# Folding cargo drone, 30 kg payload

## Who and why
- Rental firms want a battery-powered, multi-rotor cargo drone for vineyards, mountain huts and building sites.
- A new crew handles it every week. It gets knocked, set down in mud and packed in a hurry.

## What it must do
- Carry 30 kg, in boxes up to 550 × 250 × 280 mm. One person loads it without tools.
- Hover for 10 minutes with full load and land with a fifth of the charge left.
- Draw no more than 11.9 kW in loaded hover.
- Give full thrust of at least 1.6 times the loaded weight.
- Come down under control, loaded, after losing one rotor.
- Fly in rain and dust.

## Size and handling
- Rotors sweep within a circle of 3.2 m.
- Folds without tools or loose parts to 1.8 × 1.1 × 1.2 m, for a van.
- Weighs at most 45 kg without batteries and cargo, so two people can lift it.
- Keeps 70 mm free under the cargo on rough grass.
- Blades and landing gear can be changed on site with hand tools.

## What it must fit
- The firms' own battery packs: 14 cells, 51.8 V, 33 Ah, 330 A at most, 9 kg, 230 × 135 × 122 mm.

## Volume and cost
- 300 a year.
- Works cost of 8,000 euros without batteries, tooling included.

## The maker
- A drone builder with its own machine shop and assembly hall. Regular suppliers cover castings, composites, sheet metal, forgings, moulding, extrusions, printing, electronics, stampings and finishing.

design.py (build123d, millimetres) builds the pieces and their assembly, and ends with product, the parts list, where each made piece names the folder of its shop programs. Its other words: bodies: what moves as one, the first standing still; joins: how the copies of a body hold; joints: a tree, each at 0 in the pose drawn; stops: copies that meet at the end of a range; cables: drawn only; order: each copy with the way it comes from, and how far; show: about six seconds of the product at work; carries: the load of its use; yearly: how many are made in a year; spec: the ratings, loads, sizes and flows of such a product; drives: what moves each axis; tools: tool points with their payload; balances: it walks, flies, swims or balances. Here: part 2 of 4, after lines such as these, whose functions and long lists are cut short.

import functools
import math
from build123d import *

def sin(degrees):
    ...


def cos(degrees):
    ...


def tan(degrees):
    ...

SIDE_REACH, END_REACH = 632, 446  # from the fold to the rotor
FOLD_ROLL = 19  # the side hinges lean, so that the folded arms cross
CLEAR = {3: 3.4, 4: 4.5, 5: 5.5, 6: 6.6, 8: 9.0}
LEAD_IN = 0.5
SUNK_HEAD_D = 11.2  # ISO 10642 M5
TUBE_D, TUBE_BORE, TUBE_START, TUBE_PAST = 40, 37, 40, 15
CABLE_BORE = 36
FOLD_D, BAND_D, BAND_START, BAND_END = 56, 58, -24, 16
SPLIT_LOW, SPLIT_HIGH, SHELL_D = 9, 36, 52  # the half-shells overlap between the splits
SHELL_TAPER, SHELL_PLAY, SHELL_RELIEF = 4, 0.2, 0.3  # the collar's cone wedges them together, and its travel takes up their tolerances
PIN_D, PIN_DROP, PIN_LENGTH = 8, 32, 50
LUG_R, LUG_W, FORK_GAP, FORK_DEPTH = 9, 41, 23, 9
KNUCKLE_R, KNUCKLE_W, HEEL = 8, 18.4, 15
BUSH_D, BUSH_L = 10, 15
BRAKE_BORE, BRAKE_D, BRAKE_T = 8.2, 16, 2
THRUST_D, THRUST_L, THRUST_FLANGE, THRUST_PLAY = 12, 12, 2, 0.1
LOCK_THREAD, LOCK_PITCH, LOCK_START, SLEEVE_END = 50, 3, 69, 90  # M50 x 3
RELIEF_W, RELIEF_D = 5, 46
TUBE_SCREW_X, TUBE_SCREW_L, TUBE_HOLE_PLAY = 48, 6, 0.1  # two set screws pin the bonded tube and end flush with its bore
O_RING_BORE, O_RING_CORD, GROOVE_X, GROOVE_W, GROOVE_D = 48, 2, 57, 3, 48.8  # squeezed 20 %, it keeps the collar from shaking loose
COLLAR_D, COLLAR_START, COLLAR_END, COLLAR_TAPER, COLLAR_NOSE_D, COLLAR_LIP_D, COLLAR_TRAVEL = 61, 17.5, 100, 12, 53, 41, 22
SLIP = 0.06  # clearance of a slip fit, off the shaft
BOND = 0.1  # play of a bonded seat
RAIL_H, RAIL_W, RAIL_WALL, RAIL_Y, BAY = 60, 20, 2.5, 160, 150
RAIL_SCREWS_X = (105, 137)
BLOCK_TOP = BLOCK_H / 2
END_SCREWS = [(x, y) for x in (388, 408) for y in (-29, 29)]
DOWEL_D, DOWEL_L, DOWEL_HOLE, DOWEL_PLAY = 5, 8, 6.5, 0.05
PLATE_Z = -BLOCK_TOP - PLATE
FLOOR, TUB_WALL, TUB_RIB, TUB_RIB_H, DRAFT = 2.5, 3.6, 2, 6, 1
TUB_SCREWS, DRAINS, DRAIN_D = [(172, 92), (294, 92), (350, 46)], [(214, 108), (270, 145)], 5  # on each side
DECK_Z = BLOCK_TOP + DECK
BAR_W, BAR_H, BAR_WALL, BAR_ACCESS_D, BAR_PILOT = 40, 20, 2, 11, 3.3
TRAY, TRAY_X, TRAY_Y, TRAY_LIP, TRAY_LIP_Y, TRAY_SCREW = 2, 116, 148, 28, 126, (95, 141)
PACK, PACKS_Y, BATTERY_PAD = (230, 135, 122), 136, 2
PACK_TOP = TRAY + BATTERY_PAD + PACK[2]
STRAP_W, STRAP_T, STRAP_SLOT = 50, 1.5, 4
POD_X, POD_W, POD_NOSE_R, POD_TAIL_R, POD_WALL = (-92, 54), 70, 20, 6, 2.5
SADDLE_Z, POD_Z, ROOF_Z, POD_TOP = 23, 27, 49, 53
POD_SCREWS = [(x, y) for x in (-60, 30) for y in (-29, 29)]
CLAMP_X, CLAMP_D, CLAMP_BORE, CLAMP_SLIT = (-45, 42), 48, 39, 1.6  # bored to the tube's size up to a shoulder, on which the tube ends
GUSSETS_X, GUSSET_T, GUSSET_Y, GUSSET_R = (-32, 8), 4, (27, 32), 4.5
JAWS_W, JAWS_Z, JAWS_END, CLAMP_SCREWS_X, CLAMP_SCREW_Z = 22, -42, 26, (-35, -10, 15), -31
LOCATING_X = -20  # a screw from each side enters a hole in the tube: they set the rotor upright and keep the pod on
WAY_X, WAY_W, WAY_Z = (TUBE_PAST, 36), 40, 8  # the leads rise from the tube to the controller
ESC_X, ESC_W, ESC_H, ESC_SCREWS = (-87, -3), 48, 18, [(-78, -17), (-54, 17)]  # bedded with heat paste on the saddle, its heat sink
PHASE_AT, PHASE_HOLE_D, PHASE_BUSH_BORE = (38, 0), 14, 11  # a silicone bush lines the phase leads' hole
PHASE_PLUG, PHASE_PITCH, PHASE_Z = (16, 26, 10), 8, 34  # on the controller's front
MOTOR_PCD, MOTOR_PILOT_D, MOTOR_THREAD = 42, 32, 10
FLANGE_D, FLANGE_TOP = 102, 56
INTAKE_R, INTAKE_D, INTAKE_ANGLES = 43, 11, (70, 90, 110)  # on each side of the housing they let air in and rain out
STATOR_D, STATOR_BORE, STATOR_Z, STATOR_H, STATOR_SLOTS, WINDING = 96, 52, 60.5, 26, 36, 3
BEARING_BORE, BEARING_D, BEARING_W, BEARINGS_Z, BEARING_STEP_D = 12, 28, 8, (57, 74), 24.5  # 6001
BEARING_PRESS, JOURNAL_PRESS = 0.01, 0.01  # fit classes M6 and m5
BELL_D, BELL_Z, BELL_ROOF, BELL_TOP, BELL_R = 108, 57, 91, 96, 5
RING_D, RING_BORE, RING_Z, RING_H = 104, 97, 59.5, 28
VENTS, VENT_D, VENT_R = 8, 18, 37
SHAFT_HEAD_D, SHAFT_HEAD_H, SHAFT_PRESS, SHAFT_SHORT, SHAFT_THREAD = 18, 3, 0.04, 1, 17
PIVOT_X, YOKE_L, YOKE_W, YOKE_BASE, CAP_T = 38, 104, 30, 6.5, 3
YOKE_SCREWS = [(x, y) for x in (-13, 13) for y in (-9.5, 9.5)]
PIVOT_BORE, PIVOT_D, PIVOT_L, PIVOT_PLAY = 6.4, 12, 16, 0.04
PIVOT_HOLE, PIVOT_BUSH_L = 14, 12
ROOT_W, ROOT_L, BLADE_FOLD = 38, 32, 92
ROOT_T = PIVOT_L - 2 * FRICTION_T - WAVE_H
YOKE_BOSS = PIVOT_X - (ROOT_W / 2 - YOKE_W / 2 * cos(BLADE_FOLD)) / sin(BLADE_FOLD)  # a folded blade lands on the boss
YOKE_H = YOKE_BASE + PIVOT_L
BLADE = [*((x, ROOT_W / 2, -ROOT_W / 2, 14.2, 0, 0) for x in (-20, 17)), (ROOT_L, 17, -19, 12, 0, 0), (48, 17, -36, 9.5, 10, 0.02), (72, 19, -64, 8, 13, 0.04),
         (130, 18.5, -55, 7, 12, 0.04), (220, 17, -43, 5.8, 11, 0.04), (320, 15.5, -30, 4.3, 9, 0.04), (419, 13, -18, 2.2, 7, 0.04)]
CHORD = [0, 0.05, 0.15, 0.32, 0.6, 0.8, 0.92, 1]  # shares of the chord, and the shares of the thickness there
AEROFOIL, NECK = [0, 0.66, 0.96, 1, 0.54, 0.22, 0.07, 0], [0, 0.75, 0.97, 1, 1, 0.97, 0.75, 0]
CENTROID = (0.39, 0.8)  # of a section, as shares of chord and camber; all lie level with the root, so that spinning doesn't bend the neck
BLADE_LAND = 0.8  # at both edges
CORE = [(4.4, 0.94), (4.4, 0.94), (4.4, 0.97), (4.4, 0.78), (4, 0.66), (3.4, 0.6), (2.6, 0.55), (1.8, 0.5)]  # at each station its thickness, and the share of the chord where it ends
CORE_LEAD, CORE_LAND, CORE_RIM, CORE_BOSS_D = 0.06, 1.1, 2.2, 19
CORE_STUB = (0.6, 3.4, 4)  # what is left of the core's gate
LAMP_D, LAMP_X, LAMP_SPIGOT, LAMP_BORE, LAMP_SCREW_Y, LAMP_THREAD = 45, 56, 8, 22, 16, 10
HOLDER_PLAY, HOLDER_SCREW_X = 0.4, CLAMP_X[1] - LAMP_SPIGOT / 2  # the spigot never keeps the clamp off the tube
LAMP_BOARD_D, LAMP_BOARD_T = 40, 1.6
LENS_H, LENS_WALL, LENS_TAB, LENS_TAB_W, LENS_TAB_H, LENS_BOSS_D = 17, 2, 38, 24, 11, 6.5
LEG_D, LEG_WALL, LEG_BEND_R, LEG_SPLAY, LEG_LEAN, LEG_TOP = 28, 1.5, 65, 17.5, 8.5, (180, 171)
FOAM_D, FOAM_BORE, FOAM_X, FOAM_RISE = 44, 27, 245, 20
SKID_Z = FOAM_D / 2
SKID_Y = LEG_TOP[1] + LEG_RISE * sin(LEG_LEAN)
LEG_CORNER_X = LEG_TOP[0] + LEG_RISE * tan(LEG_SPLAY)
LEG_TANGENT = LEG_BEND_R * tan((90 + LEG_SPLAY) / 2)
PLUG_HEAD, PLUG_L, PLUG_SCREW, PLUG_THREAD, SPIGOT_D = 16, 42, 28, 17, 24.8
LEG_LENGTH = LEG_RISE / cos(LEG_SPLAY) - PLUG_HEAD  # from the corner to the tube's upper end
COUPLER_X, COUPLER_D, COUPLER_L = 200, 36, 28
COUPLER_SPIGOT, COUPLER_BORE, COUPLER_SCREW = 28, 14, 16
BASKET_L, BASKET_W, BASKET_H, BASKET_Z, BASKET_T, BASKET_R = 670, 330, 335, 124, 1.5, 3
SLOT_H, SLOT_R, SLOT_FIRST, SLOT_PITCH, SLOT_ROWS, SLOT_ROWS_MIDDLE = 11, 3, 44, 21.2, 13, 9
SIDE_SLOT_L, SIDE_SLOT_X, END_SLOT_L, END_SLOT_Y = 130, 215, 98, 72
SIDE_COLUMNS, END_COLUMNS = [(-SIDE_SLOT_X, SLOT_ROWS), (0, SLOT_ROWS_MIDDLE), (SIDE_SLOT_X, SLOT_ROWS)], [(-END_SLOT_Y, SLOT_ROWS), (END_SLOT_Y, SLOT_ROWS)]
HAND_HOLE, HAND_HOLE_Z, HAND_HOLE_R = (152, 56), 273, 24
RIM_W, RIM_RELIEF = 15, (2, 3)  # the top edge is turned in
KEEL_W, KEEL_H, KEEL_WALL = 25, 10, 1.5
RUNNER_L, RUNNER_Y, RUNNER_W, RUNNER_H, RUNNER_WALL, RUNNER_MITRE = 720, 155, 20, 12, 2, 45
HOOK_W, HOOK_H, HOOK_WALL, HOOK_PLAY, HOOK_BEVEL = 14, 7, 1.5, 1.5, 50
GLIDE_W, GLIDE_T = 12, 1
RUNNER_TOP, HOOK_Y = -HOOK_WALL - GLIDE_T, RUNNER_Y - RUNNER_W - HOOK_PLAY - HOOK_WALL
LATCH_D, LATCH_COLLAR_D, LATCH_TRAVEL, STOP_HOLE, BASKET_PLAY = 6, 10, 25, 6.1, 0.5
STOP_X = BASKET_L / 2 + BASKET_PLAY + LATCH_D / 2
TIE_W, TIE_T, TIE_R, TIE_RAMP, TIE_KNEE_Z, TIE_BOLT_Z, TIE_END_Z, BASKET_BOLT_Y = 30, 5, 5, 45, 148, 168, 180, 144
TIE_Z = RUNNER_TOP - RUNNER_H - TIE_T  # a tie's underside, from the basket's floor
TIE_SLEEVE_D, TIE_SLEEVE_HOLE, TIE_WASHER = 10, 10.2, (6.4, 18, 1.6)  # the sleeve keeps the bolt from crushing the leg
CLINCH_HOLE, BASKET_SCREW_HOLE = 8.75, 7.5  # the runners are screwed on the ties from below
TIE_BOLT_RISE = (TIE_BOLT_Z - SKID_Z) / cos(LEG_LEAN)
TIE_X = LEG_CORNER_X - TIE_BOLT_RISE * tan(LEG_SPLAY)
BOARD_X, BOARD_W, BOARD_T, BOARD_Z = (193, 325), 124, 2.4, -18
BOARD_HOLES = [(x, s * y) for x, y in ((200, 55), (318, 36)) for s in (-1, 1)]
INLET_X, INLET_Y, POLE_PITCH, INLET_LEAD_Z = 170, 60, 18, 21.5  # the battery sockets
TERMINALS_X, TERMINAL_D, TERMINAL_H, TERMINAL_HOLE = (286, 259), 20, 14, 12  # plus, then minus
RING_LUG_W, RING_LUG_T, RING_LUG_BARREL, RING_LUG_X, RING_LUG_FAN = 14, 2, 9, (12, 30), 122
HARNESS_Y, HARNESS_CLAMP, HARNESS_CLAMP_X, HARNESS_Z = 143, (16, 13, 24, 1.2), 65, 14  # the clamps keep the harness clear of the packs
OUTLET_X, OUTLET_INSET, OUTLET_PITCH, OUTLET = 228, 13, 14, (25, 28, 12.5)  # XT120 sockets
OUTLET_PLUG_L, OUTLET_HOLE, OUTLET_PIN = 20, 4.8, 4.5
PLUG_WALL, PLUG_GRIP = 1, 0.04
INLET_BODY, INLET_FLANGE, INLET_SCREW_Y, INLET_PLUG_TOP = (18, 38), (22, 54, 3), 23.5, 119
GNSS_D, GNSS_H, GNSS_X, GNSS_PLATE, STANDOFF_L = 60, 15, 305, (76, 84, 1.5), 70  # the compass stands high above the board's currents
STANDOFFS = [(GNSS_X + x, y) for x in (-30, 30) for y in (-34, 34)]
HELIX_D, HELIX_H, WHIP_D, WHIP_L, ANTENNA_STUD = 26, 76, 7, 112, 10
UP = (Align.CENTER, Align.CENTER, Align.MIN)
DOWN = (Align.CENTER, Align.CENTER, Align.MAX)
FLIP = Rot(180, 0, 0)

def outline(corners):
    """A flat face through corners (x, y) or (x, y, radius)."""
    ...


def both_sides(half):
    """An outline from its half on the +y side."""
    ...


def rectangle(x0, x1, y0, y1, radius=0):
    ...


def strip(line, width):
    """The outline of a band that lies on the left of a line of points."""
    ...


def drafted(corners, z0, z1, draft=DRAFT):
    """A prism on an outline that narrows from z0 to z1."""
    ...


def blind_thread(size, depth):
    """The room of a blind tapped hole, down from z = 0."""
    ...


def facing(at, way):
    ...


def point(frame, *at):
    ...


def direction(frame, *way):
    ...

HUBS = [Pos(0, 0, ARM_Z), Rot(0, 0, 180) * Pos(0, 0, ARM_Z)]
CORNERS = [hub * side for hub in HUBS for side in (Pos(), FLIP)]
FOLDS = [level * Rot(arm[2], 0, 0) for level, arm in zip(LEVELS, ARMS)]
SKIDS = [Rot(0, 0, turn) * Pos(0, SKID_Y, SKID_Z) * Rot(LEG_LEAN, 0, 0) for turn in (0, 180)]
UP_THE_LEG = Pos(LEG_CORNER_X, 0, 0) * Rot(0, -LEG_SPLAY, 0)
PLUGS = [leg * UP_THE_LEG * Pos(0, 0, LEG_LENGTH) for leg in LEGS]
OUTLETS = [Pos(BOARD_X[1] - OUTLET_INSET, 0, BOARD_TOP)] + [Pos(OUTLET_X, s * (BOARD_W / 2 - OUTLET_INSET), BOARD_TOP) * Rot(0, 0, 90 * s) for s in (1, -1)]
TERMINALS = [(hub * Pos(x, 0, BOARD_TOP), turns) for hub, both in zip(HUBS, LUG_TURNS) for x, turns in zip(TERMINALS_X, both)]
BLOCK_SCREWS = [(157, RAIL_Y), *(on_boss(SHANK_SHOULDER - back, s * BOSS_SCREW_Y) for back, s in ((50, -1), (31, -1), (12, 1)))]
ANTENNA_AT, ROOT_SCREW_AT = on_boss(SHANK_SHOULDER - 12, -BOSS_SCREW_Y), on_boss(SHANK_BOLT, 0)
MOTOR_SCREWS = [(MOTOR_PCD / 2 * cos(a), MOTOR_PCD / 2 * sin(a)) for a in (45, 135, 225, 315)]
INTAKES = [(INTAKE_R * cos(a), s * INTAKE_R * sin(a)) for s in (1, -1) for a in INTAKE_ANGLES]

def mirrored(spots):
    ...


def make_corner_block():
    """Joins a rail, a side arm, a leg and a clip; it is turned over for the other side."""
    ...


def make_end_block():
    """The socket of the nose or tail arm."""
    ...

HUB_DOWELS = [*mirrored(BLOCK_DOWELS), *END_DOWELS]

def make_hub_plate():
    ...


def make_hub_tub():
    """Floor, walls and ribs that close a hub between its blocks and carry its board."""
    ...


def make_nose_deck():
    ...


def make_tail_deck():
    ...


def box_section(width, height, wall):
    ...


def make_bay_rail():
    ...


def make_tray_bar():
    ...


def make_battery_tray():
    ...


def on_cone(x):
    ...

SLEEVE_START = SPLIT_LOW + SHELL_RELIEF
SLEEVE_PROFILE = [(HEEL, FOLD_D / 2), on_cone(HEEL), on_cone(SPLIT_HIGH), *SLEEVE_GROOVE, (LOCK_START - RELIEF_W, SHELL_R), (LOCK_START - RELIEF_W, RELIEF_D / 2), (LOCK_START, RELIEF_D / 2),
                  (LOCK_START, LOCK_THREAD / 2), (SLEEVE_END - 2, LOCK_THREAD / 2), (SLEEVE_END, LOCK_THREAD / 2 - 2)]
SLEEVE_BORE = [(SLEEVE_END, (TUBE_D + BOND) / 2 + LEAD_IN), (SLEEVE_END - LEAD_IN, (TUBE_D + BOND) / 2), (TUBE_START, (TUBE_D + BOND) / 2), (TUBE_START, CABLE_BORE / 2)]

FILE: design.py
def make_fold_sleeve():
    """The arm's half of a fold: a knuckle, the lower half-shell, the collar's thread and the tube's socket."""
    bottom = -PIN_DROP - KNUCKLE_R
    with BuildPart() as sleeve:
        revolve(outline([(SLEEVE_START, 0), (SLEEVE_START, FOLD_D / 2), *SLEEVE_PROFILE, (SLEEVE_END, 0)]), Axis.X)
        extrude(Plane.XZ * outline([(-KNUCKLE_R, 0), (-KNUCKLE_R, bottom, KNUCKLE_R), (HEEL, bottom), (HEEL, 0)]), KNUCKLE_W / 2, both=True)
        revolve(outline([(-KNUCKLE_R, 0), (SLEEVE_END, 0), *SLEEVE_BORE, (-KNUCKLE_R, CABLE_BORE / 2)]), Axis.X, mode=Mode.SUBTRACT)
        extrude(Plane.XZ * outline(rectangle(-KNUCKLE_R, SPLIT_HIGH, 0, FOLD_D)), FOLD_D, both=True, mode=Mode.SUBTRACT)
        with Locations(facing((0, 0, -PIN_DROP), (0, 1, 0))):
            Cylinder(BUSH_D / 2, LUG_W, mode=Mode.SUBTRACT)
        with Locations(facing((TUBE_SCREW_X, 0, 0), (0, 1, 0))):
            Cylinder(5 / 2, 2 * SHELL_D, mode=Mode.SUBTRACT)
    return sleeve.part


COLLAR_OUTSIDE = [(COLLAR_START, COLLAR_D / 2 - 1), (COLLAR_START + 1, COLLAR_D / 2), (COLLAR_END - COLLAR_TAPER, COLLAR_D / 2), (COLLAR_END, COLLAR_NOSE_D / 2)]
COLLAR_MOUTH = [(LOCK_START, SHELL_D / 2), on_cone(SPLIT_HIGH - SHELL_PLAY / 2 / tan(SHELL_TAPER)), on_cone(COLLAR_START + LEAD_IN), (COLLAR_START, on_cone(COLLAR_START)[1] + LEAD_IN)]
COLLAR_INSIDE = [(COLLAR_END, COLLAR_LIP_D / 2), (SLEEVE_END + RELIEF_W, COLLAR_LIP_D / 2), (SLEEVE_END + RELIEF_W, LOCK_THREAD / 2 + 0.3), (SLEEVE_END, LOCK_THREAD / 2 + 0.3), (SLEEVE_END, LOCK_THREAD / 2),
                 (LOCK_START + 1, LOCK_THREAD / 2), *COLLAR_MOUTH]


def make_lock_collar():
    with BuildPart() as collar:
        revolve(outline(COLLAR_OUTSIDE + COLLAR_INSIDE), Axis.X)
    return collar.part


def arm_tube(reach, rolls):
    """Its outer holes lie level when its hinge has one of these rolls."""
    with BuildPart() as tube:
        revolve(outline(rectangle(TUBE_START, reach + TUBE_PAST, TUBE_BORE / 2, TUBE_D / 2)), Axis.X)
        with Locations(facing((TUBE_SCREW_X, 0, 0), (0, 1, 0))):
            Cylinder((5 + TUBE_HOLE_PLAY) / 2, 2 * TUBE_D, mode=Mode.SUBTRACT)
        with Locations(*(facing((reach + LOCATING_X, 0, 0), (0, cos(roll), -sin(roll))) for roll in rolls)):
            Cylinder((4 + TUBE_HOLE_PLAY) / 2, 2 * TUBE_D, mode=Mode.SUBTRACT)
    return tube.part


def make_end_tube():
    return arm_tube(END_REACH, [0])


def make_side_tube():
    return arm_tube(SIDE_REACH, [90 + FOLD_ROLL, 90 - FOLD_ROLL])


# ================================================================ pod
POD_PLAN = both_sides([(POD_X[1], POD_W / 2, POD_NOSE_R), (POD_X[0], POD_W / 2, POD_TAIL_R)])


def pod_pocket():
    wide, narrow, (rear, front) = POD_W / 2 - POD_WALL, ESC_W / 2 + 0.5, sorted({x for x, _ in POD_SCREWS})
    return both_sides([(POD_X[1] - 4, narrow, 10), (front - 6, narrow, 3), (front - 6, wide, 4.5), (rear + 6, wide, 4.5), (rear + 6, narrow, 3), (rear - 6, narrow, 3), (rear - 6, wide, 4.5), (POD_X[0] + POD_WALL, wide, 4.5)])


def make_pod_housing():
    """Carries the motor on its roof and covers the speed controller."""
    with BuildPart() as housing:
        extrude(Pos(0, 0, POD_Z) * outline(POD_PLAN), POD_TOP - POD_Z)
        extrude(Pos(0, 0, POD_Z) * outline(pod_pocket()), ROOF_Z - POD_Z, mode=Mode.SUBTRACT)
        Cylinder(MOTOR_PILOT_D / 2, POD_TOP, align=UP, mode=Mode.SUBTRACT)
        with Locations(*MOTOR_SCREWS):
            Hole(CLEAR[4] / 2, 2 * POD_TOP)
        with Locations(PHASE_AT):
            Hole(PHASE_HOLE_D / 2, 2 * POD_TOP)
        with Locations(*(Pos(x, y, POD_Z) * FLIP for x, y in POD_SCREWS)):
            add(blind_thread(4, MOTOR_THREAD), mode=Mode.SUBTRACT)
    return housing.part


def lead_way():
    return outline(rectangle(*WAY_X, -WAY_W / 2, WAY_W / 2, 4.5))


def gusset_bays():
    """What is milled from the flanks, before, between and behind the gussets."""
    edges = [CLAMP_X[0] - 10, *(x + s * GUSSET_T / 2 for x in GUSSETS_X for s in (-1, 1)), CLAMP_X[1] + 10]
    return [outline(rectangle(x0, x1, s * CLAMP_D / 2, s * (POD_W / 2 + 8), GUSSET_R)) for x0, x1 in zip(edges[0::2], edges[1::2]) for s in (1, -1)]


def make_pod_saddle():
    """The housing's floor, which takes the controller's heat, and under it a slit collar whose jaws three screws draw shut."""
    low, high = GUSSET_Y
    with BuildPart() as saddle:
        with BuildSketch(Plane.YZ.offset(CLAMP_X[0])):
            Circle(CLAMP_D / 2)
            add([outline([(low, 0), (high, SADDLE_Z), (-high, SADDLE_Z), (-low, 0)]), outline(rectangle(-JAWS_W / 2, JAWS_W / 2, JAWS_Z, 0))])
            Circle(CLAMP_BORE / 2, mode=Mode.SUBTRACT)
            Rectangle(CLAMP_SLIT, -JAWS_Z, align=(Align.CENTER, Align.MAX), mode=Mode.SUBTRACT)
        extrude(amount=CLAMP_X[1] - CLAMP_X[0])
        extrude(gusset_bays(), SADDLE_Z, mode=Mode.SUBTRACT)
        extrude(Pos(0, 0, JAWS_Z) * outline(rectangle(JAWS_END, CLAMP_X[1], -JAWS_W, JAWS_W)), -JAWS_Z - CLAMP_D / 2, mode=Mode.SUBTRACT)
        extrude(Pos(0, 0, SADDLE_Z) * outline(POD_PLAN), POD_Z - SADDLE_Z)
        seat = [(CLAMP_X[0], 0), (CLAMP_X[0], TUBE_D / 2 + LEAD_IN), (CLAMP_X[0] + LEAD_IN, TUBE_D / 2), (TUBE_PAST, TUBE_D / 2), (TUBE_PAST, 0)]
        revolve(outline(seat), Axis.X, mode=Mode.SUBTRACT)
        extrude(Pos(0, 0, WAY_Z) * lead_way(), POD_Z, mode=Mode.SUBTRACT)
        with Locations(*POD_SCREWS):
            Hole(CLEAR[4] / 2, 2 * POD_Z)
        with Locations(*ESC_SCREWS):
            Hole(CLEAR[3] / 2, 2 * POD_Z)
        with Locations(*(facing((x, 0, CLAMP_SCREW_Z), (0, 1, 0)) for x in CLAMP_SCREWS_X)):
            Cylinder(4 / 2, JAWS_W, align=UP, mode=Mode.SUBTRACT)
            Cylinder(CLEAR[4] / 2, JAWS_W, align=DOWN, mode=Mode.SUBTRACT)
        with Locations(facing((LOCATING_X, 0, 0), (0, 1, 0))):
            Cylinder(4 / 2, 2 * CLAMP_D, mode=Mode.SUBTRACT)
        with Locations(facing((HOLDER_SCREW_X, 0, 0), (0, 1, 0))):
            Cylinder(CLEAR[3] / 2, CLAMP_D, align=DOWN, mode=Mode.SUBTRACT)
    return saddle.part


CARRIER_TOP, CARRIER_BOTTOM = BEARINGS_Z[1] + BEARING_W, POD_TOP - 2
STATOR_SEAT_R = (STATOR_BORE - SLIP) / 2
CARRIER_LOWER = [((MOTOR_PILOT_D - SLIP) / 2, CARRIER_BOTTOM), ((MOTOR_PILOT_D - SLIP) / 2, POD_TOP), (FLANGE_D / 2 - 2, POD_TOP), (FLANGE_D / 2, POD_TOP + 2), (FLANGE_D / 2, FLANGE_TOP)]
CARRIER_UPPER = [(STATOR_BORE / 2 + 3, FLANGE_TOP), (STATOR_BORE / 2 + 3, STATOR_Z), (STATOR_SEAT_R, STATOR_Z), (STATOR_SEAT_R, CARRIER_TOP - 1), (STATOR_SEAT_R - 1, CARRIER_TOP)]
BEARING_SEAT_R = (BEARING_D - BEARING_PRESS) / 2
CARRIER_BORE = [(BEARING_SEAT_R + LEAD_IN, CARRIER_TOP), (BEARING_SEAT_R, CARRIER_TOP - LEAD_IN), (BEARING_SEAT_R, BEARINGS_Z[1]), (BEARING_STEP_D / 2, BEARINGS_Z[1]),
                (BEARING_STEP_D / 2, BEARINGS_Z[0] + BEARING_W), (BEARING_SEAT_R, BEARINGS_Z[0] + BEARING_W), (BEARING_SEAT_R, CARRIER_BOTTOM + LEAD_IN), (BEARING_SEAT_R + LEAD_IN, CARRIER_BOTTOM)]


def make_stator_carrier():
    with BuildPart() as carrier:
        revolve(Plane.XZ * outline(CARRIER_LOWER + CARRIER_UPPER + CARRIER_BORE), Axis.Z)
        with Locations(*(Pos(x, y, POD_TOP) * FLIP for x, y in MOTOR_SCREWS)):
            add(blind_thread(4, MOTOR_THREAD), mode=Mode.SUBTRACT)
        with Locations(PHASE_AT):
            Hole(PHASE_HOLE_D / 2, 2 * CARRIER_TOP)
        with Locations(*INTAKES):
            Hole(INTAKE_D / 2, 2 * CARRIER_TOP)
    return carrier.part


RING_SEAT_R = (RING_D + BOND) / 2
BELL_INSIDE = [(BEARING_BORE / 2, BELL_ROOF), (RING_SEAT_R - 2, BELL_ROOF), (RING_SEAT_R - 2, RING_Z + RING_H), (RING_SEAT_R, RING_Z + RING_H), (RING_SEAT_R, BELL_Z + LEAD_IN), (RING_SEAT_R + LEAD_IN, BELL_Z)]


def make_rotor_bell():
    with BuildPart() as bell:
        revolve(Plane.XZ * outline([*BELL_INSIDE, (BELL_D / 2, BELL_Z), (BELL_D / 2, BELL_TOP, BELL_R), (BEARING_BORE / 2 + LEAD_IN, BELL_TOP), (BEARING_BORE / 2, BELL_TOP - LEAD_IN)]), Axis.Z)
        with PolarLocations(VENT_R, VENTS, 180 / VENTS):
            Hole(VENT_D / 2, 2 * BELL_TOP)
        with Locations(*YOKE_SCREWS):
            Hole(4 / 2, 2 * BELL_TOP)
    return bell.part


SHAFT_END = BEARINGS_Z[0] + SHAFT_SHORT  # short of the inner ring by twice the stack's tolerance, so that the screw clamps it
JOURNAL_R = (BEARING_BORE + JOURNAL_PRESS) / 2
SHAFT_PROFILE = [(JOURNAL_R - LEAD_IN, SHAFT_END), (JOURNAL_R, SHAFT_END + LEAD_IN), (JOURNAL_R, BELL_ROOF), ((BEARING_BORE + SHAFT_PRESS) / 2, BELL_ROOF + LEAD_IN),
                 ((BEARING_BORE + SHAFT_PRESS) / 2, BELL_TOP), ((SHAFT_HEAD_D - SLIP) / 2, BELL_TOP), ((SHAFT_HEAD_D - SLIP) / 2, BELL_TOP + SHAFT_HEAD_H - LEAD_IN), (SHAFT_HEAD_D / 2 - LEAD_IN, BELL_TOP + SHAFT_HEAD_H)]


def make_rotor_shaft():
    with BuildPart() as shaft:
        revolve(Plane.XZ * outline([(0, SHAFT_END), *SHAFT_PROFILE, (0, BELL_TOP + SHAFT_HEAD_H)]), Axis.Z)
        add(Pos(0, 0, SHAFT_END) * FLIP * blind_thread(8, SHAFT_THREAD), mode=Mode.SUBTRACT)
    return shaft.part


def yoke_plan(pivot_hole):
    with BuildSketch() as plan:
        SlotOverall(YOKE_L, YOKE_W)
        Circle(SHAFT_HEAD_D / 2, mode=Mode.SUBTRACT)
        with Locations(*YOKE_SCREWS):
            Circle(CLEAR[4] / 2, mode=Mode.SUBTRACT)
        with Locations((PIVOT_X, 0), (-PIVOT_X, 0)):
            Circle(pivot_hole / 2, mode=Mode.SUBTRACT)
    return plan.sketch


def make_blade_yoke():
    with BuildPart() as yoke:
        extrude(yoke_plan(6), YOKE_H)
        for s in (1, -1):
            extrude(Pos(0, 0, YOKE_BASE) * outline(rectangle(s * YOKE_BOSS, s * YOKE_L, -YOKE_W, YOKE_W)), YOKE_H, mode=Mode.SUBTRACT)
    return yoke.part


def make_yoke_cap():
    with BuildPart() as cap:
        extrude(yoke_plan(PIVOT_BORE), CAP_T)
    return cap.part


def mean_line(x, lead, trail, thickness, pitch, camber, hand, start=0, end=1):
    """Points along the middle of a section, between two shares of its chord."""
    chord = lead - trail
    return [Vector(x, hand * (lead - chord * f), chord * ((CENTROID[0] - f) * tan(pitch) + camber * (4 * f * (1 - f) - CENTROID[1]))) for f in (start + (end - start) * share for share in CHORD)]


def along_chord(points):
    return Edge.make_spline(points, parameters=[math.sqrt(f) for f in CHORD])


def blade_section(middle, thickness, pitch, land=BLADE_LAND):
    """A cambered aerofoil, or the fuller neck, with a land at each edge."""
    halves = [(land + (thickness - land) * t) / 2 for t in (AEROFOIL if pitch else NECK)]
    upper, lower = ([p + Vector(0, 0, s * half) for p, half in zip(middle, halves)] for s in (1, -1))
    return Wire([along_chord(upper), Edge.make_line(upper[-1], lower[-1]), along_chord(lower), Edge.make_line(lower[0], upper[0])])


def root_trim(r):
    """It rounds the eye, and leaves a flat for each washer that runs out into the neck."""
    eye, free = [(ROOT_L + 1, -r - 0.5), (ROOT_L + 1, r + 0.5), (-r, r + 0.5, r), (-r, -r - 0.5, r)], BLADE[-1][0]
    with BuildPart() as trim:
        add([drafted(eye, 0, s * ROOT_T / 2) for s in (1, -1)])
        extrude(outline(rectangle(ROOT_L, 2 * free, -free, free)), free, both=True)
    return trim.part


@functools.cache
def whole_blade(hand):
    """A blade along x from its pivot; hand 1 turns anticlockwise."""
    with BuildPart() as body:
        add(Solid.make_loft([blade_section(mean_line(*row, hand), *row[3:5]) for row in BLADE], ruled=True))
        add(root_trim(ROOT_W / 2), mode=Mode.INTERSECT)
        Hole(PIVOT_HOLE / 2, ROOT_T)
    return body.part


def core_lines(hand):
    return [mean_line(*row, hand, CORE_LEAD, end) for row, (_, end) in zip(BLADE, CORE)]


def core_body(hand):
    """With its boss, which the root's flats cut off."""
    with BuildPart() as body:
        add(Solid.make_loft([blade_section(middle, thickness, row[4], CORE_LAND) for middle, (thickness, _), row in zip(core_lines(hand), CORE, BLADE)], ruled=True))
        add(root_trim(ROOT_W / 2 - CORE_RIM), mode=Mode.INTERSECT)
        with Locations(Pos(), FLIP):
            Cone(CORE_BOSS_D / 2, CORE_BOSS_D / 2 - ROOT_T * tan(DRAFT), ROOT_T, align=UP)
    return body.part


def blade_core(hand):
    with BuildPart() as core:
        add(core_body(hand))
        add(whole_blade(hand), mode=Mode.INTERSECT)
    return core.part


def core_stub():
    with BuildPart() as stub:
        with Locations((CORE_RIM - ROOT_W / 2, 0, 0)):
            Box(*CORE_STUB)
    return stub.part


def blade(hand):
    with BuildPart() as skin:
        add(whole_blade(hand))
        add([core_body(hand), core_stub()], mode=Mode.SUBTRACT)
    return skin.part


def make_anticlockwise_core():
    return blade_core(1)


def make_clockwise_core():
    return blade_core(-1)


def make_anticlockwise_blade():
    return blade(1)


def make_clockwise_blade():
    return blade(-1)


HOLDER_BACK = CLAMP_X[1] - LAMP_X
HOLDER_R = (CLAMP_BORE - HOLDER_PLAY) / 2
HOLDER_PROFILE = [(HOLDER_R - LEAD_IN, HOLDER_BACK - LAMP_SPIGOT), (HOLDER_R, HOLDER_BACK - LAMP_SPIGOT + LEAD_IN), (HOLDER_R, HOLDER_BACK), (LAMP_D / 2, HOLDER_BACK), (LAMP_D / 2, 0)]
LAMP_SCREWS = [(0, -LAMP_SCREW_Y), (0, LAMP_SCREW_Y)]


def make_lamp_holder():
    with BuildPart() as holder:
        revolve(Plane.XZ * outline([(LAMP_BORE / 2, HOLDER_BACK - LAMP_SPIGOT), *HOLDER_PROFILE, (LAMP_BORE / 2, 0)]), Axis.Z)
        with Locations(*LAMP_SCREWS):
            add(blind_thread(3, LAMP_THREAD), mode=Mode.SUBTRACT)
        with Locations(facing((0, 0, HOLDER_SCREW_X - LAMP_X), (0, -1, 0))):
            Cylinder(3 / 2, LAMP_D, align=UP, mode=Mode.SUBTRACT)
    return holder.part


def make_lamp_board():
    with BuildPart() as board:
        Cylinder(LAMP_BOARD_D / 2, LAMP_BOARD_T, align=UP)
        with Locations(*LAMP_SCREWS):
            Hole(3.2 / 2)
    return board.part


def lens_body(wall=0.0):
    r, w = LAMP_D / 2 - wall, LENS_TAB_W / 2 - wall
    with BuildPart() as body:
        revolve(Plane.XZ * outline([(0, 0), (r, 0), (r - (LENS_H - wall) * tan(1.5), LENS_H - wall, 3.2 - wall), (0, LENS_H - wall)]), Axis.Z)
        add(drafted([(0, -w - 4), (LENS_TAB - wall, -w + 1, 9 - wall), (LENS_TAB - wall, w - 1, 9 - wall), (0, w + 4)], 0, LENS_TAB_H - wall, 2))
    return body.part


def make_lamp_lens():
    r = LENS_BOSS_D / 2
    with BuildPart() as lens:
        add(lens_body())
        add(lens_body(LENS_WALL), mode=Mode.SUBTRACT)
        for s in (1, -1):
            boss = [(-r, s * (LAMP_SCREW_Y - r), r - 0.1), (r, s * (LAMP_SCREW_Y - r), r - 0.1), (r, s * LAMP_D), (-r, s * LAMP_D)]
            add(drafted(boss, LENS_H, LAMP_BOARD_T) & lens_body(LENS_WALL / 2))
        with Locations(*LAMP_SCREWS):
            Cone(3.2 / 2 + LENS_H * tan(DRAFT), 3.2 / 2, LENS_H, align=UP, mode=Mode.SUBTRACT)
    return lens.part


# ================================================================ landing gear and basket
def round_the_elbow(start_x, length, outside, bore):
    """A tube along the skid, round the bend and up the leg."""
    with BuildPart() as tube:
        with BuildLine() as path:
            FilletPolyline((start_x, 0, 0), (LEG_CORNER_X, 0, 0), point(UP_THE_LEG, 0, 0, length), radius=LEG_BEND_R)
        with BuildSketch(Plane.YZ.offset(start_x)):
            Circle(outside / 2)
            Circle(bore / 2, mode=Mode.SUBTRACT)
        sweep(path=path.line)
    return tube.part


LEG_START = COUPLER_X + COUPLER_L / 2
LEG_HOLES = [(LEG_LENGTH - PLUG_SCREW, CLEAR[5]), (TIE_BOLT_RISE / cos(LEG_SPLAY), TIE_SLEEVE_HOLE)]
SKID_HALF = COUPLER_X - COUPLER_L / 2


def make_leg():
    with BuildPart() as leg:
        add(round_the_elbow(LEG_START, LEG_LENGTH, LEG_D, LEG_D - 2 * LEG_WALL))
        for up, d in LEG_HOLES:
            with Locations(UP_THE_LEG * Pos(0, 0, up) * Rot(90, 0, 0)):
                Cylinder(d / 2, 2 * LEG_D, mode=Mode.SUBTRACT)
        with Locations((LEG_START + COUPLER_SCREW, 0, 0)):
            Cylinder(CLEAR[4] / 2, LEG_D, align=UP, mode=Mode.SUBTRACT)
    return leg.part


def make_elbow_sleeve():
    return round_the_elbow(FOAM_X, LEG_TANGENT + FOAM_RISE, FOAM_D, FOAM_BORE)


def plug_face(hand):
    """The level face of a leg plug, in the plug's frame."""
    return facing((0, 0, PLUG_HEAD), direction(Rot(0, LEG_SPLAY, 0), 0, hand * sin(LEG_LEAN), cos(LEG_LEAN)))


PLUG_PROFILE = [(SPIGOT_D / 2 - 1, -PLUG_L), (SPIGOT_D / 2, 1 - PLUG_L), (SPIGOT_D / 2, 0), (LEG_D / 2, 0), (LEG_D / 2, PLUG_HEAD + 6)]


def leg_plug(hand):
    with BuildPart() as plug:
        revolve(Plane.XZ * outline([(0, -PLUG_L), *PLUG_PROFILE, (0, PLUG_HEAD + 6)]), Axis.Z)
        split(bisect_by=Plane(plug_face(hand)), keep=Keep.BOTTOM)
        add(plug_face(hand) * blind_thread(8, PLUG_THREAD), mode=Mode.SUBTRACT)
        with Locations(facing((0, 0, -PLUG_SCREW), (0, 1, 0))):
            Cylinder(CLEAR[5] / 2, 2 * LEG_D, mode=Mode.SUBTRACT)
    return plug.part


def make_right_leg_plug():
    return leg_plug(1)


def make_left_leg_plug():
    return leg_plug(-1)


def make_skid_tube():
    with BuildPart() as tube:
        revolve(outline(rectangle(-SKID_HALF, SKID_HALF, LEG_D / 2 - LEG_WALL, LEG_D / 2)), Axis.X)
        with Locations((SKID_HALF - COUPLER_SCREW, 0, 0), (COUPLER_SCREW - SKID_HALF, 0, 0)):
            Cylinder(CLEAR[4] / 2, LEG_D, align=UP, mode=Mode.SUBTRACT)
    return tube.part


COUPLER_END = COUPLER_L / 2 + COUPLER_SPIGOT
COUPLER_HALF = [(COUPLER_L / 2 - 1.5, COUPLER_D / 2), (COUPLER_L / 2, COUPLER_D / 2 - 1.5), (COUPLER_L / 2, SPIGOT_D / 2), (COUPLER_END - 1, SPIGOT_D / 2), (COUPLER_END, SPIGOT_D / 2 - 1)]
COUPLER_SCREWS_X = (-COUPLER_L / 2 - COUPLER_SCREW, COUPLER_L / 2 + COUPLER_SCREW)


def make_skid_coupler():
    half = COUPLER_HALF + [(COUPLER_END, COUPLER_BORE / 2)]
    with BuildPart() as coupler:
        revolve(outline(half + [(-x, r) for x, r in reversed(half)]), Axis.X)
        with Locations(*((x, 0, 0) for x in COUPLER_SCREWS_X)):
            Cylinder(4 / 2, LEG_D, align=UP, mode=Mode.SUBTRACT)
    return coupler.part


def tie_line():
    """The underside of a cross tie from its middle outward, (y, z) from the basket's floor."""
    on_leg = lambda z: (SKID_Y - (z - SKID_Z) * tan(LEG_LEAN) - LEG_D / 2 / cos(LEG_LEAN), z - BASKET_Z)
    knee = on_leg(TIE_KNEE_Z)
    return [(knee[0] - (knee[1] - TIE_Z) / tan(TIE_RAMP), TIE_Z), knee, on_leg(TIE_END_Z)]


TIE_BOLT = Pos(0, 0, -BASKET_Z) * SKIDS[0] * Pos(0, -LEG_D / 2, TIE_BOLT_RISE) * Rot(90, 0, 0)


def make_cross_tie():
    line = [(-y, z) for y, z in reversed(tie_line())] + tie_line()
    radii = [0, *[TIE_R + TIE_T] * 4, 0, 0, *[TIE_R] * 4, 0]
    with BuildPart() as tie:
        extrude(Plane.YZ * outline([(*p, r) for p, r in zip(strip(line, TIE_T), radii)]), TIE_W / 2, both=True)
        with Locations(TIE_BOLT, Rot(0, 0, 180) * TIE_BOLT):
            Cylinder(CLEAR[6] / 2, 3 * TIE_T, mode=Mode.SUBTRACT)
        with Locations((0, BASKET_BOLT_Y), (0, -BASKET_BOLT_Y)):
            Hole(BASKET_SCREW_HOLE / 2)
    return tie.part


def slots(length, columns):
    """Columns of slots: (place, rows) each."""
    return [outline(rectangle(x - length / 2, x + length / 2, (z := SLOT_FIRST + k * SLOT_PITCH) - SLOT_H / 2, z + SLOT_H / 2, SLOT_R)) for x, rows in columns for k in range(rows)]


def side_openings():
    w, h = HAND_HOLE
    hand = outline(rectangle(-w / 2, w / 2, HAND_HOLE_Z - h / 2, HAND_HOLE_Z + h / 2, HAND_HOLE_R))
    return slots(SIDE_SLOT_L, SIDE_COLUMNS) + [hand]


def make_basket_half():
    """One long wall with its rim, and half of the floor."""
    y, t, top, r = BASKET_W / 2, BASKET_T, BASKET_H, BASKET_R
    with BuildPart() as half:
        extrude(Plane.YZ * outline([(0, 0), (y, 0, r + t), (y, top, r + t), (y - RIM_W, top), (y - RIM_W, top - t), (y - t, top - t, r), (y - t, t, r), (0, t)]), BASKET_L / 2, both=True)
        extrude([Plane.XZ * face for face in side_openings()], -BASKET_W, mode=Mode.SUBTRACT)
    return half.part


END_RIM_Y, END_RIM_Z = BASKET_W / 2 - RIM_W - 1, BASKET_H - BASKET_R - BASKET_T


def basket_end_plan():
    """Up to where its rim's bend begins; its shoulders reach under the rims of the long walls."""
    y, top, (wide, deep) = BASKET_W / 2 - BASKET_T, BASKET_H - BASKET_T, RIM_RELIEF
    half = [(y, BASKET_T, BASKET_R), (y, top, BASKET_R), (END_RIM_Y + wide, top), (END_RIM_Y + wide, END_RIM_Z - deep), (END_RIM_Y, END_RIM_Z - deep), (END_RIM_Y, END_RIM_Z)]
    return outline(half + [(-c[0], *c[1:]) for c in reversed(half)])


def make_basket_end():
    with BuildPart() as end:
        with BuildSketch():
            add(basket_end_plan())
            add(slots(END_SLOT_L, END_COLUMNS), mode=Mode.SUBTRACT)
        extrude(amount=BASKET_T)
        t, top = BASKET_T, BASKET_H
        extrude(Plane.YZ * outline([(END_RIM_Z, 0), (top, 0, BASKET_R + t), (top, RIM_W), (top - t, RIM_W), (top - t, t, BASKET_R), (END_RIM_Z, t)]), END_RIM_Y, both=True)
    return end.part

def make_basket_keel():
    with BuildPart() as keel:
        extrude(box_section(KEEL_W, KEEL_H, KEEL_WALL), BASKET_L / 2, both=True)
    return keel.part


def channel(across, deep, wall):
    """Its back lies on z = 0, and it opens toward +z; as fitted, +y is downward."""
    with BuildSketch(Plane.YZ) as section:
        Rectangle(across, deep, align=(Align.CENTER, Align.MIN))
        with Locations((0, wall)):
            Rectangle(across - 2 * wall, deep, align=(Align.CENTER, Align.MIN), mode=Mode.SUBTRACT)
    return section.sketch


def make_basket_hook():
    """The upper flange is the longer: it is laid on the runner, and the lower one then goes under."""
    end, short = BASKET_L / 2, HOOK_H * tan(HOOK_BEVEL)
    with BuildPart() as hook:
        extrude(channel(HOOK_H, HOOK_W, HOOK_WALL), end, both=True)
        extrude(outline([(end, -HOOK_H / 2), (-end, -HOOK_H / 2), (short - end, HOOK_H / 2), (end - short, HOOK_H / 2)]), HOOK_W, mode=Mode.INTERSECT)
    return hook.part


RUNNER_HOLES_Z = RUNNER_Y - BASKET_BOLT_Y


def make_basket_runner():
    end, short = RUNNER_L / 2, RUNNER_W * tan(RUNNER_MITRE)
    with BuildPart() as runner:
        extrude(channel(RUNNER_H, RUNNER_W, RUNNER_WALL), end, both=True)
        extrude(Plane.XZ * outline([(end, 0), (-end, 0), (short - end, RUNNER_W), (end - short, RUNNER_W)]), RUNNER_H, both=True, mode=Mode.INTERSECT)
        with Locations(*(facing((x, 0, RUNNER_HOLES_Z), (0, 1, 0)) for x in (TIE_X, -TIE_X))):
            Cylinder(CLINCH_HOLE / 2, RUNNER_H, align=UP, mode=Mode.SUBTRACT)
        with Locations(*(facing((x, 0, RUNNER_HOLES_Z), (0, 1, 0)) for x in (STOP_X, -STOP_X))):
            Cylinder(STOP_HOLE / 2, 2 * RUNNER_H, mode=Mode.SUBTRACT)
    return runner.part


# ================================================================ boards and plates
def distribution_plan():
    with BuildSketch() as plan:
        add(outline(rectangle(*BOARD_X, -BOARD_W / 2, BOARD_W / 2, 4)))
        with Locations(*BOARD_HOLES):
            Circle(3.2 / 2, mode=Mode.SUBTRACT)
    return plan.sketch


def make_distribution_board():
    with BuildPart() as board:
        extrude(distribution_plan(), BOARD_T)
        with Locations(*(point(outlet, 0, s * OUTLET_PITCH / 2, 0)[:2] for outlet in OUTLETS for s in (1, -1))):
            Hole(OUTLET_HOLE / 2, 2 * BOARD_T)
        with Locations(*((x, 0) for x in TERMINALS_X)):
            Hole(TERMINAL_HOLE / 2, 2 * BOARD_T)
    return board.part


def make_receiver_plate():
    with BuildPart() as plate:
        with BuildSketch():
            RectangleRounded(*GNSS_PLATE[:2], 6)
            with Locations(*((x - GNSS_X, y) for x, y in STANDOFFS)):
                Circle(CLEAR[3] / 2, mode=Mode.SUBTRACT)
        extrude(amount=GNSS_PLATE[2])
    return plate.part


# ================================================================ bought parts
def screw(size, length, head):
    """head: "cap" ISO 4762, "button" ISO 7380, "sunk" ISO 10642, "set" ISO 4026 or "tapping" ISO 7049."""
    r, tip = size / 2, 0.12 * size
    if head == "cap":
        across, high = {3: 5.5, 4: 7, 5: 8.5, 6: 10, 8: 13}[size] / 2, size
        top = [(r, 0), (across, 0), (across, 0.9 * high), (across - 0.1 * size, high)]
    elif head == "sunk":
        across, high = SUNK_HEAD_D / 2, 0
        top = [(r, r - across), (across, 0)]
    elif head == "set":
        high, top = 0, [(r, 0)]
    else:
        across, high = 0.95 * size if size < 6 else 0.875 * size, (0.83 if head == "tapping" else 0.55) * size
        top = [(r, 0), (across, 0), (across, 0.2 * high), (0.8 * across, 0.7 * high), (0.48 * across, high)]
    with BuildPart() as part:
        end = [(0.3, -length), (r, 0.8 * size - length)] if head == "tapping" else [(r - tip, -length), (r, tip - length)]
        revolve(Plane.XZ * outline([(0, -length), *end, *top, (0, high)]), Axis.Z)
        with BuildSketch(Plane.XY.offset(high)):
            RegularPolygon({"cap": 0.4, "set": 0.25}.get(head, 0.3) * size, 6, major_radius=False)
        extrude(amount=-0.38 * size, mode=Mode.SUBTRACT)
    return part.part


def ring(bore, outside, height):
    with BuildPart() as part:
        Cylinder(outside / 2, height, align=UP)
        Hole(bore / 2)
    return part.part


def make_hub_dowel():
    """ISO 2338."""
    with BuildPart() as dowel:
        Cylinder(DOWEL_D / 2, DOWEL_L, align=UP)
        chamfer(dowel.edges().filter_by(GeomType.CIRCLE), LEAD_IN)
    return dowel.part


def make_thrust_bush():
    """The back of its flange lies on z = 0."""
    with BuildPart() as bush:
        Cylinder(THRUST_D / 2, THRUST_L - THRUST_FLANGE, align=DOWN)
        Cylinder(BRAKE_D / 2, THRUST_FLANGE, align=UP)
        Cylinder(PIN_D / 2, 2 * THRUST_L, mode=Mode.SUBTRACT)
        rims = bush.edges().filter_by(GeomType.CIRCLE).group_by(Axis.Z)
        chamfer(rims[0] + rims[-1], 0.4)
    return bush.part


def make_latch_pin():
    with BuildPart() as pin:
        Cylinder(LATCH_D / 2, RUNNER_H + 7.5, align=DOWN)
        chamfer(pin.edges().sort_by(Axis.Z)[0], 0.9)
        Cylinder(LATCH_COLLAR_D / 2, 8, align=UP)
        with Locations((0, 0, 8)):
            add(unit(LATCH_COLLAR_D - 1, 32, 12))
        Cylinder(LATCH_D / 2, 24, align=UP)
    return pin.part


def make_runner_glide():
    with BuildPart() as glide:
        Box(BASKET_L - 4, GLIDE_W, GLIDE_T, align=UP)
    return glide.part


def make_power_terminal():
    """Its spigot is soldered into the board."""
    with BuildPart() as terminal:
        Cylinder(TERMINAL_D / 2, TERMINAL_H, align=UP)
        Cylinder(TERMINAL_HOLE / 2 - 0.1, BOARD_T + 1, align=DOWN)
        Hole(8 / 2)
    return terminal.part


def make_ring_lug():
    start, end = RING_LUG_X
    with BuildPart() as lug:
        Cylinder(RING_LUG_W / 2, RING_LUG_T, align=UP)
        extrude(outline(both_sides([(start + 2, RING_LUG_BARREL / 3), (0, RING_LUG_W / 2 - 0.1)])), RING_LUG_T)
        with BuildSketch(Plane.YZ.offset(start)):
            with Locations((0, RING_LUG_BARREL / 2 + 0.1)):
                Circle(RING_LUG_BARREL / 2)
        extrude(amount=end - start)
        Hole(8.4 / 2)
    return lug.part


def make_collar_ring():
    with BuildPart() as o_ring:
        Torus((O_RING_BORE + O_RING_CORD) / 2, O_RING_CORD / 2)
    return o_ring.part


def make_basket_nut():
    """M6 self-clinching nut; its body stands on z = 0."""
    with BuildPart() as nut:
        Cylinder(11 / 2, 4, align=UP)
        Cylinder(CLINCH_HOLE / 2, 0.9, align=DOWN)
        Hole(6 / 2)
    return nut.part


def make_standoff_nut():
    """ISO 4032 M3."""
    with BuildPart() as nut:
        with BuildSketch():
            RegularPolygon(5.5 / 2, 6, major_radius=False)
            Circle(3 / 2, mode=Mode.SUBTRACT)
        extrude(amount=2.4)
    return nut.part


def make_harness_clamp():
    """Its adhesive foot lies on y = 0."""
    length, deep, high, wall = HARNESS_CLAMP
    with BuildPart() as clamp:
        with BuildSketch(Plane.YZ):
            with Locations((-deep / 2, 0)):
                RectangleRounded(deep, high, 2 * wall)
                RectangleRounded(deep - 2 * wall, high - 2 * wall, wall, mode=Mode.SUBTRACT)
        extrude(amount=length / 2, both=True)
    return clamp.part


def lock_nut(size):
    """ISO 7040."""
    flats, body, high = {5: (8, 4.7, 6.2), 6: (10, 5.2, 7)}[size]
    with BuildPart() as nut:
        with BuildSketch():
            RegularPolygon(flats / 2, 6, major_radius=False)
        extrude(amount=body)
        Cylinder(0.45 * flats, high, align=UP)
        Hole(size / 2)
    return nut.part


def make_fold_pin():
    """ISO 7379 shoulder screw; its shoulder seats on z = 0."""
    with BuildPart() as pin:
        revolve(Plane.XZ * outline([(0, -11), (2.4, -11), (3, -10.4), (3, -2.6), (2.3, -2.6), (2.3, 0), (PIN_D / 2 - 0.02, 0), (PIN_D / 2 - 0.02, PIN_LENGTH), (6.5, PIN_LENGTH), (6.5, PIN_LENGTH + 5), (6, PIN_LENGTH + 5.5), (0, PIN_LENGTH + 5.5)]), Axis.Z)
        with BuildSketch(Plane.XY.offset(PIN_LENGTH + 5.5)):
            RegularPolygon(2, 6, major_radius=False)
        extrude(amount=-3.3, mode=Mode.SUBTRACT)
    return pin.part


HEXAGON_STANDOFF_MALE_M = 3  # both threads, major diameter
HEXAGON_STANDOFF_MALE_PITCH = 0.5  # thread pitch
HEXAGON_STANDOFF_MALE_L = STANDOFF_L  # length of the hexagon, the height that it gives
HEXAGON_STANDOFF_MALE_STUD = 8  # stud length
HEXAGON_STANDOFF_MALE_AF = 5.5  # width across flats
HEXAGON_STANDOFF_MALE_DEPTH = 6  # female thread depth


def make_hexagon_standoff_male_standoff():
    up, down = (Align.CENTER, Align.CENTER, Align.MIN), (Align.CENTER, Align.CENTER, Align.MAX)
    with BuildPart() as standoff:
        Cylinder(0.59 * HEXAGON_STANDOFF_MALE_AF, HEXAGON_STANDOFF_MALE_L, align=up)
        chamfer(standoff.edges().filter_by(GeomType.CIRCLE), 0.08 * HEXAGON_STANDOFF_MALE_AF)  # turned ends, which cut the hexagon's corners
        with BuildSketch():
            RegularPolygon(HEXAGON_STANDOFF_MALE_AF / 2, 6, major_radius=False, rotation=30)
        extrude(amount=HEXAGON_STANDOFF_MALE_L, mode=Mode.INTERSECT)
        with Locations((0, 0, HEXAGON_STANDOFF_MALE_L)):
            Cylinder(HEXAGON_STANDOFF_MALE_M / 2, HEXAGON_STANDOFF_MALE_DEPTH, align=down, mode=Mode.SUBTRACT)  # female thread, at its major diameter
        Cylinder(HEXAGON_STANDOFF_MALE_M / 2 - 0.65 * HEXAGON_STANDOFF_MALE_PITCH, 1.5 * HEXAGON_STANDOFF_MALE_PITCH, align=down)  # undercut
        with Locations((0, 0, -1.5 * HEXAGON_STANDOFF_MALE_PITCH)):
            Cylinder(HEXAGON_STANDOFF_MALE_M / 2, HEXAGON_STANDOFF_MALE_STUD - 1.5 * HEXAGON_STANDOFF_MALE_PITCH, align=down)  # stud
        chamfer(standoff.edges().group_by(Axis.Z)[0], 0.6 * HEXAGON_STANDOFF_MALE_PITCH)
    return standoff.part


def make_board_insert():
    with BuildPart() as insert:
        Cylinder(4 / 2, 6, align=DOWN)
        Hole(3 / 2)
    return insert.part


def make_stator():
    """Lamination stack with a coil on each tooth"""
    with BuildPart() as stator:
        Cylinder(STATOR_BORE / 2 + 7, STATOR_H, align=UP)
        with PolarLocations(STATOR_D / 2 - 8.5, STATOR_SLOTS):
            with Locations((0, 0, STATOR_H / 2)):
                Box(14, 5.2, STATOR_H + 2 * WINDING)
        with BuildSketch():
            Circle(STATOR_D / 2)
            Circle(STATOR_D / 2 - 2, mode=Mode.SUBTRACT)
        extrude(amount=STATOR_H)
        Hole(STATOR_BORE / 2)
    return stator.part


def unit(length, width, height, radius=3):
    """A potted or cased module that stands on z = 0."""
    with BuildPart() as case:
        with BuildSketch():
            RectangleRounded(length, width, radius)
        extrude(amount=height)
        chamfer(case.edges().group_by(Axis.Z)[-1], radius / 3)
    return case.part


def make_speed_controller():
    with BuildPart() as esc:
        with Locations((sum(ESC_X) / 2, 0, 0)):
            add(unit(ESC_X[1] - ESC_X[0], ESC_W, ESC_H))
        with Locations(*ESC_SCREWS):
            Cylinder(1.5, 6, align=UP, mode=Mode.SUBTRACT)
        extrude(Pos(ESC_X[1], 0, PHASE_Z - POD_Z) * plug_nose(*PHASE_PLUG[1:]), -10, dir=(1, 0, 0), mode=Mode.SUBTRACT)
    return esc.part


def make_phase_plug():
    """It seats on x = 0."""
    with BuildPart() as plug:
        with Locations((PHASE_PLUG[0] / 2, 0, -PHASE_PLUG[2] / 2)):
            add(unit(*PHASE_PLUG, 1.5))
        extrude(plug_nose(*PHASE_PLUG[1:], PLUG_GRIP), -9.5, dir=(1, 0, 0))
    return plug.part


def make_battery_pad():
    with BuildPart() as pad:
        Box(PACK[0], 2 * PACKS_Y, BATTERY_PAD, align=UP)
    return pad.part


def make_battery():
    with BuildPart() as pack:
        Box(*PACK, align=UP)
        fillet(pack.edges(), 3)
    return pack.part


def make_battery_strap():
    """Over both packs; each end is looped round the tray's edge."""
    top, t = PACK_TOP, STRAP_T
    with BuildPart() as strap:
        with BuildSketch(Plane.YZ):
            add(outline(rectangle(-PACKS_Y - t, PACKS_Y + t, 0, top + t)))
            add(outline(rectangle(-PACKS_Y, PACKS_Y, 0, top)), mode=Mode.SUBTRACT)
            for s in (1, -1):
                add(outline(rectangle(s * PACKS_Y, s * (TRAY_Y + t), -t, TRAY + t, t)))
                add(outline(rectangle(s * (PACKS_Y + t), s * TRAY_Y, 0, TRAY)), mode=Mode.SUBTRACT)
        extrude(amount=STRAP_W / 2, both=True)
    return strap.part


def keyed(length, width):
    """The face of a polarised plug: two corners are cut off."""
    return outline([(-length / 2, -width / 2), (length / 2, -width / 2), (length / 2, width / 2 - 3), (length / 2 - 3, width / 2), (3 - length / 2, width / 2), (-length / 2, width / 2 - 3)])


def make_battery_socket():
    with BuildPart() as socket:
        add(unit(*INLET_FLANGE, 2.4))
        Box(*INLET_BODY, 30)
        extrude(Pos(0, 0, 15) * keyed(INLET_BODY[0] - 3, INLET_BODY[1] - 3), -12, mode=Mode.SUBTRACT)
        with Locations((0, INLET_SCREW_Y), (0, -INLET_SCREW_Y)):
            Hole(CLEAR[3] / 2)
    return socket.part


def make_battery_plug():
    with BuildPart() as plug:
        with BuildSketch(Plane.XY.offset(15)):
            RectangleRounded(*INLET_BODY, 3)
        with BuildSketch(Plane.XY.offset(INLET_PLUG_TOP - DECK_Z)):
            RectangleRounded(10, POLE_PITCH + 10, 4)
        loft()
        extrude(Pos(0, 0, 15) * keyed(INLET_BODY[0] - 3 + PLUG_GRIP, INLET_BODY[1] - 3 + PLUG_GRIP), -11.5)
    return plug.part


def plug_nose(width, height, grip=0):
    """The keyed face inside a shell of these sizes, on x = 0."""
    return Plane.YZ * keyed(height - 2 * PLUG_WALL + grip, width - 2 * PLUG_WALL + grip).rotate(Axis.Z, -90)


OUTLET_MOUTH = Pos(OUTLET[0], 0, OUTLET[2] / 2)


def make_rotor_socket():
    """XT120, lying on the board with its mouth toward +x."""
    with BuildPart() as socket:
        with Locations((OUTLET[0] / 2, 0, 0)):
            Box(*OUTLET, align=UP)
        with Locations(*((0, s * OUTLET_PITCH / 2, OUTLET[2] / 2) for s in (1, -1))):
            Cylinder(OUTLET_PIN / 2, OUTLET[2] / 2 + BOARD_T + 1, align=DOWN)
        extrude(OUTLET_MOUTH * plug_nose(*OUTLET[1:]), -10, dir=(1, 0, 0), mode=Mode.SUBTRACT)
    return socket.part


def make_rotor_plug():
    with BuildPart() as plug:
        with Locations((OUTLET[0] + OUTLET_PLUG_L / 2, 0, 0)):
            add(unit(OUTLET_PLUG_L, *OUTLET[1:], 1.5))
        extrude(OUTLET_MOUTH * plug_nose(*OUTLET[1:], PLUG_GRIP), -9.5, dir=(1, 0, 0))
    return plug.part


def make_satellite_receiver():
    with BuildPart() as puck:
        Cylinder(GNSS_D / 2, GNSS_H, align=UP)
        fillet(puck.edges().group_by(Axis.Z)[-1], 5)
    return puck.part


def antenna(corners):
    with BuildPart() as part:
        revolve(Plane.XZ * outline([(0, -ANTENNA_STUD), (2.5, -ANTENNA_STUD), (2.5, 0), *corners]), Axis.Z)
    return part.part


def make_positioning_antenna():
    return antenna([(HELIX_D / 2, 0), (HELIX_D / 2, HELIX_H, 3), (0, HELIX_H)])


def make_radio_antenna():
    return antenna([(5.5, 0), (5.5, 16), (WHIP_D / 2 + 0.5, 22), (WHIP_D / 2, WHIP_L, 2), (0, WHIP_L)])


# ================================================================ where the copies stand
def spread(frames, spots, z, turn=Pos()):
    return [frame * Pos(x, y, z) * turn for frame in frames for x, y in spots]


def from_both_sides(frames, places, radius):
    """Screws that point at an arm's axis, from +y and from -y."""
    return [frame * facing((x, s * radius, 0), (0, s, 0)) for frame in frames for x in places for s in (1, -1)]


TO_X, TO_Y = Rot(0, 90, 0), Rot(-90, 0, 0)  # turn z to +x and to +y
BAY_FRAME, BASKET = HUBS[0], Pos(0, 0, BASKET_Z)
TRAY_FRAME = BAY_FRAME * Pos(0, 0, -RAIL_H / 2)
HUB_SCREWS = [*END_SCREWS, *mirrored(BLOCK_SCREWS)]
SIDE_ARMS, END_ARMS = (1, 2, 4, 5), (0, 3)
RAIL_SPOTS = [mirrored([(x, RAIL_Y)]) for x in RAIL_SCREWS_X]
BASKET_BOLTS = [(x, y) for y in (-BASKET_BOLT_Y, BASKET_BOLT_Y) for x in (TIE_X, -TIE_X)]
BASKET_SIDES = [BASKET, BASKET * Rot(0, 0, 180)]
RUNNER_BOTTOM = RUNNER_TOP - RUNNER_H
STOPS, LATCHES = ([(x, y) for y in (-BASKET_BOLT_Y, BASKET_BOLT_Y)] for x in (-STOP_X, STOP_X))
HINGES = [fold * Pos(0, 0, -PIN_DROP) * TO_Y for fold in FOLDS]
TERMINAL_TOPS = [foot * Pos(0, 0, TERMINAL_H + len(turns) * RING_LUG_T) for foot, turns in TERMINALS]
M8_WASHER = (8.4, 16, 1.6)
TIE_BOLTS = [BASKET * Pos(x, 0, 0) * Rot(0, 0, turn) * TIE_BOLT for x in (TIE_X, -TIE_X) for turn in (0, 180)]
PLUG_BOLTS = [plug * Pos(0, 0, -PLUG_SCREW) * Rot(-90 * s, 0, 0) for plug, s in zip(PLUGS, (1, -1, 1, -1))]
GNSS_Z = DECK_Z + STANDOFF_L + GNSS_PLATE[2]

if __name__ == "__main__":
    def placed(part, places):
        return [place * part for place in places]

    m5_short, m5_long = screw(5, 10, "button"), screw(5, 12, "button")
    assembly = Compound(children=[
        *placed(make_hub_tub(), HUBS),  # Hub tub
        *placed(make_hub_plate(), [hub * Pos(0, 0, PLATE_Z) for hub in HUBS]),  # Hub plate
        *placed(screw(2.9, 9.5, "tapping"), spread(HUBS, mirrored(TUB_SCREWS), -BLOCK_TOP)),  # Tub screw
        *placed(make_corner_block(), CORNERS),  # Corner block
        *placed(make_end_block(), HUBS),  # End block
        *placed(make_hub_dowel(), spread(HUBS, HUB_DOWELS, PLATE_Z)),  # Hub dowel
        HUBS[0] * Pos(0, 0, BLOCK_TOP) * make_nose_deck(),  # Nose deck-1
        HUBS[1] * Pos(0, 0, BLOCK_TOP) * make_tail_deck(),  # Tail deck-1
        *placed(m5_short, spread(HUBS, HUB_SCREWS, PLATE_Z, FLIP) + spread(HUBS[1:], mirrored([ANTENNA_AT]), PLATE_Z, FLIP)),  # Floor screw
        *placed(m5_long, spread(HUBS, HUB_SCREWS, DECK_Z) + spread(HUBS[1:], mirrored([ANTENNA_AT]), DECK_Z)),  # Deck screw
        *placed(make_bay_rail(), spread([BAY_FRAME], mirrored([(0, RAIL_Y)]), 0)),  # Bay rail
        *placed(m5_short, spread(HUBS, RAIL_SPOTS[0] + RAIL_SPOTS[1], RAIL_H / 2) + spread(HUBS, RAIL_SPOTS[1], -RAIL_H / 2, FLIP)),  # Rail screw
        *placed(make_tray_bar(), spread(HUBS, [(RAIL_SCREWS_X[0], 0)], -(RAIL_H + BAR_H) / 2, Rot(0, 0, 90))),  # Tray bar
        *placed(m5_long, spread(HUBS, RAIL_SPOTS[0], -RAIL_H / 2 - BAR_WALL, FLIP)),  # Bar screw
        TRAY_FRAME * make_battery_tray(),  # Battery tray-1
        *placed(screw(4.2, 9.5, "tapping"), spread(HUBS, mirrored([TRAY_SCREW]), TRAY - RAIL_H / 2)),  # Tray screw
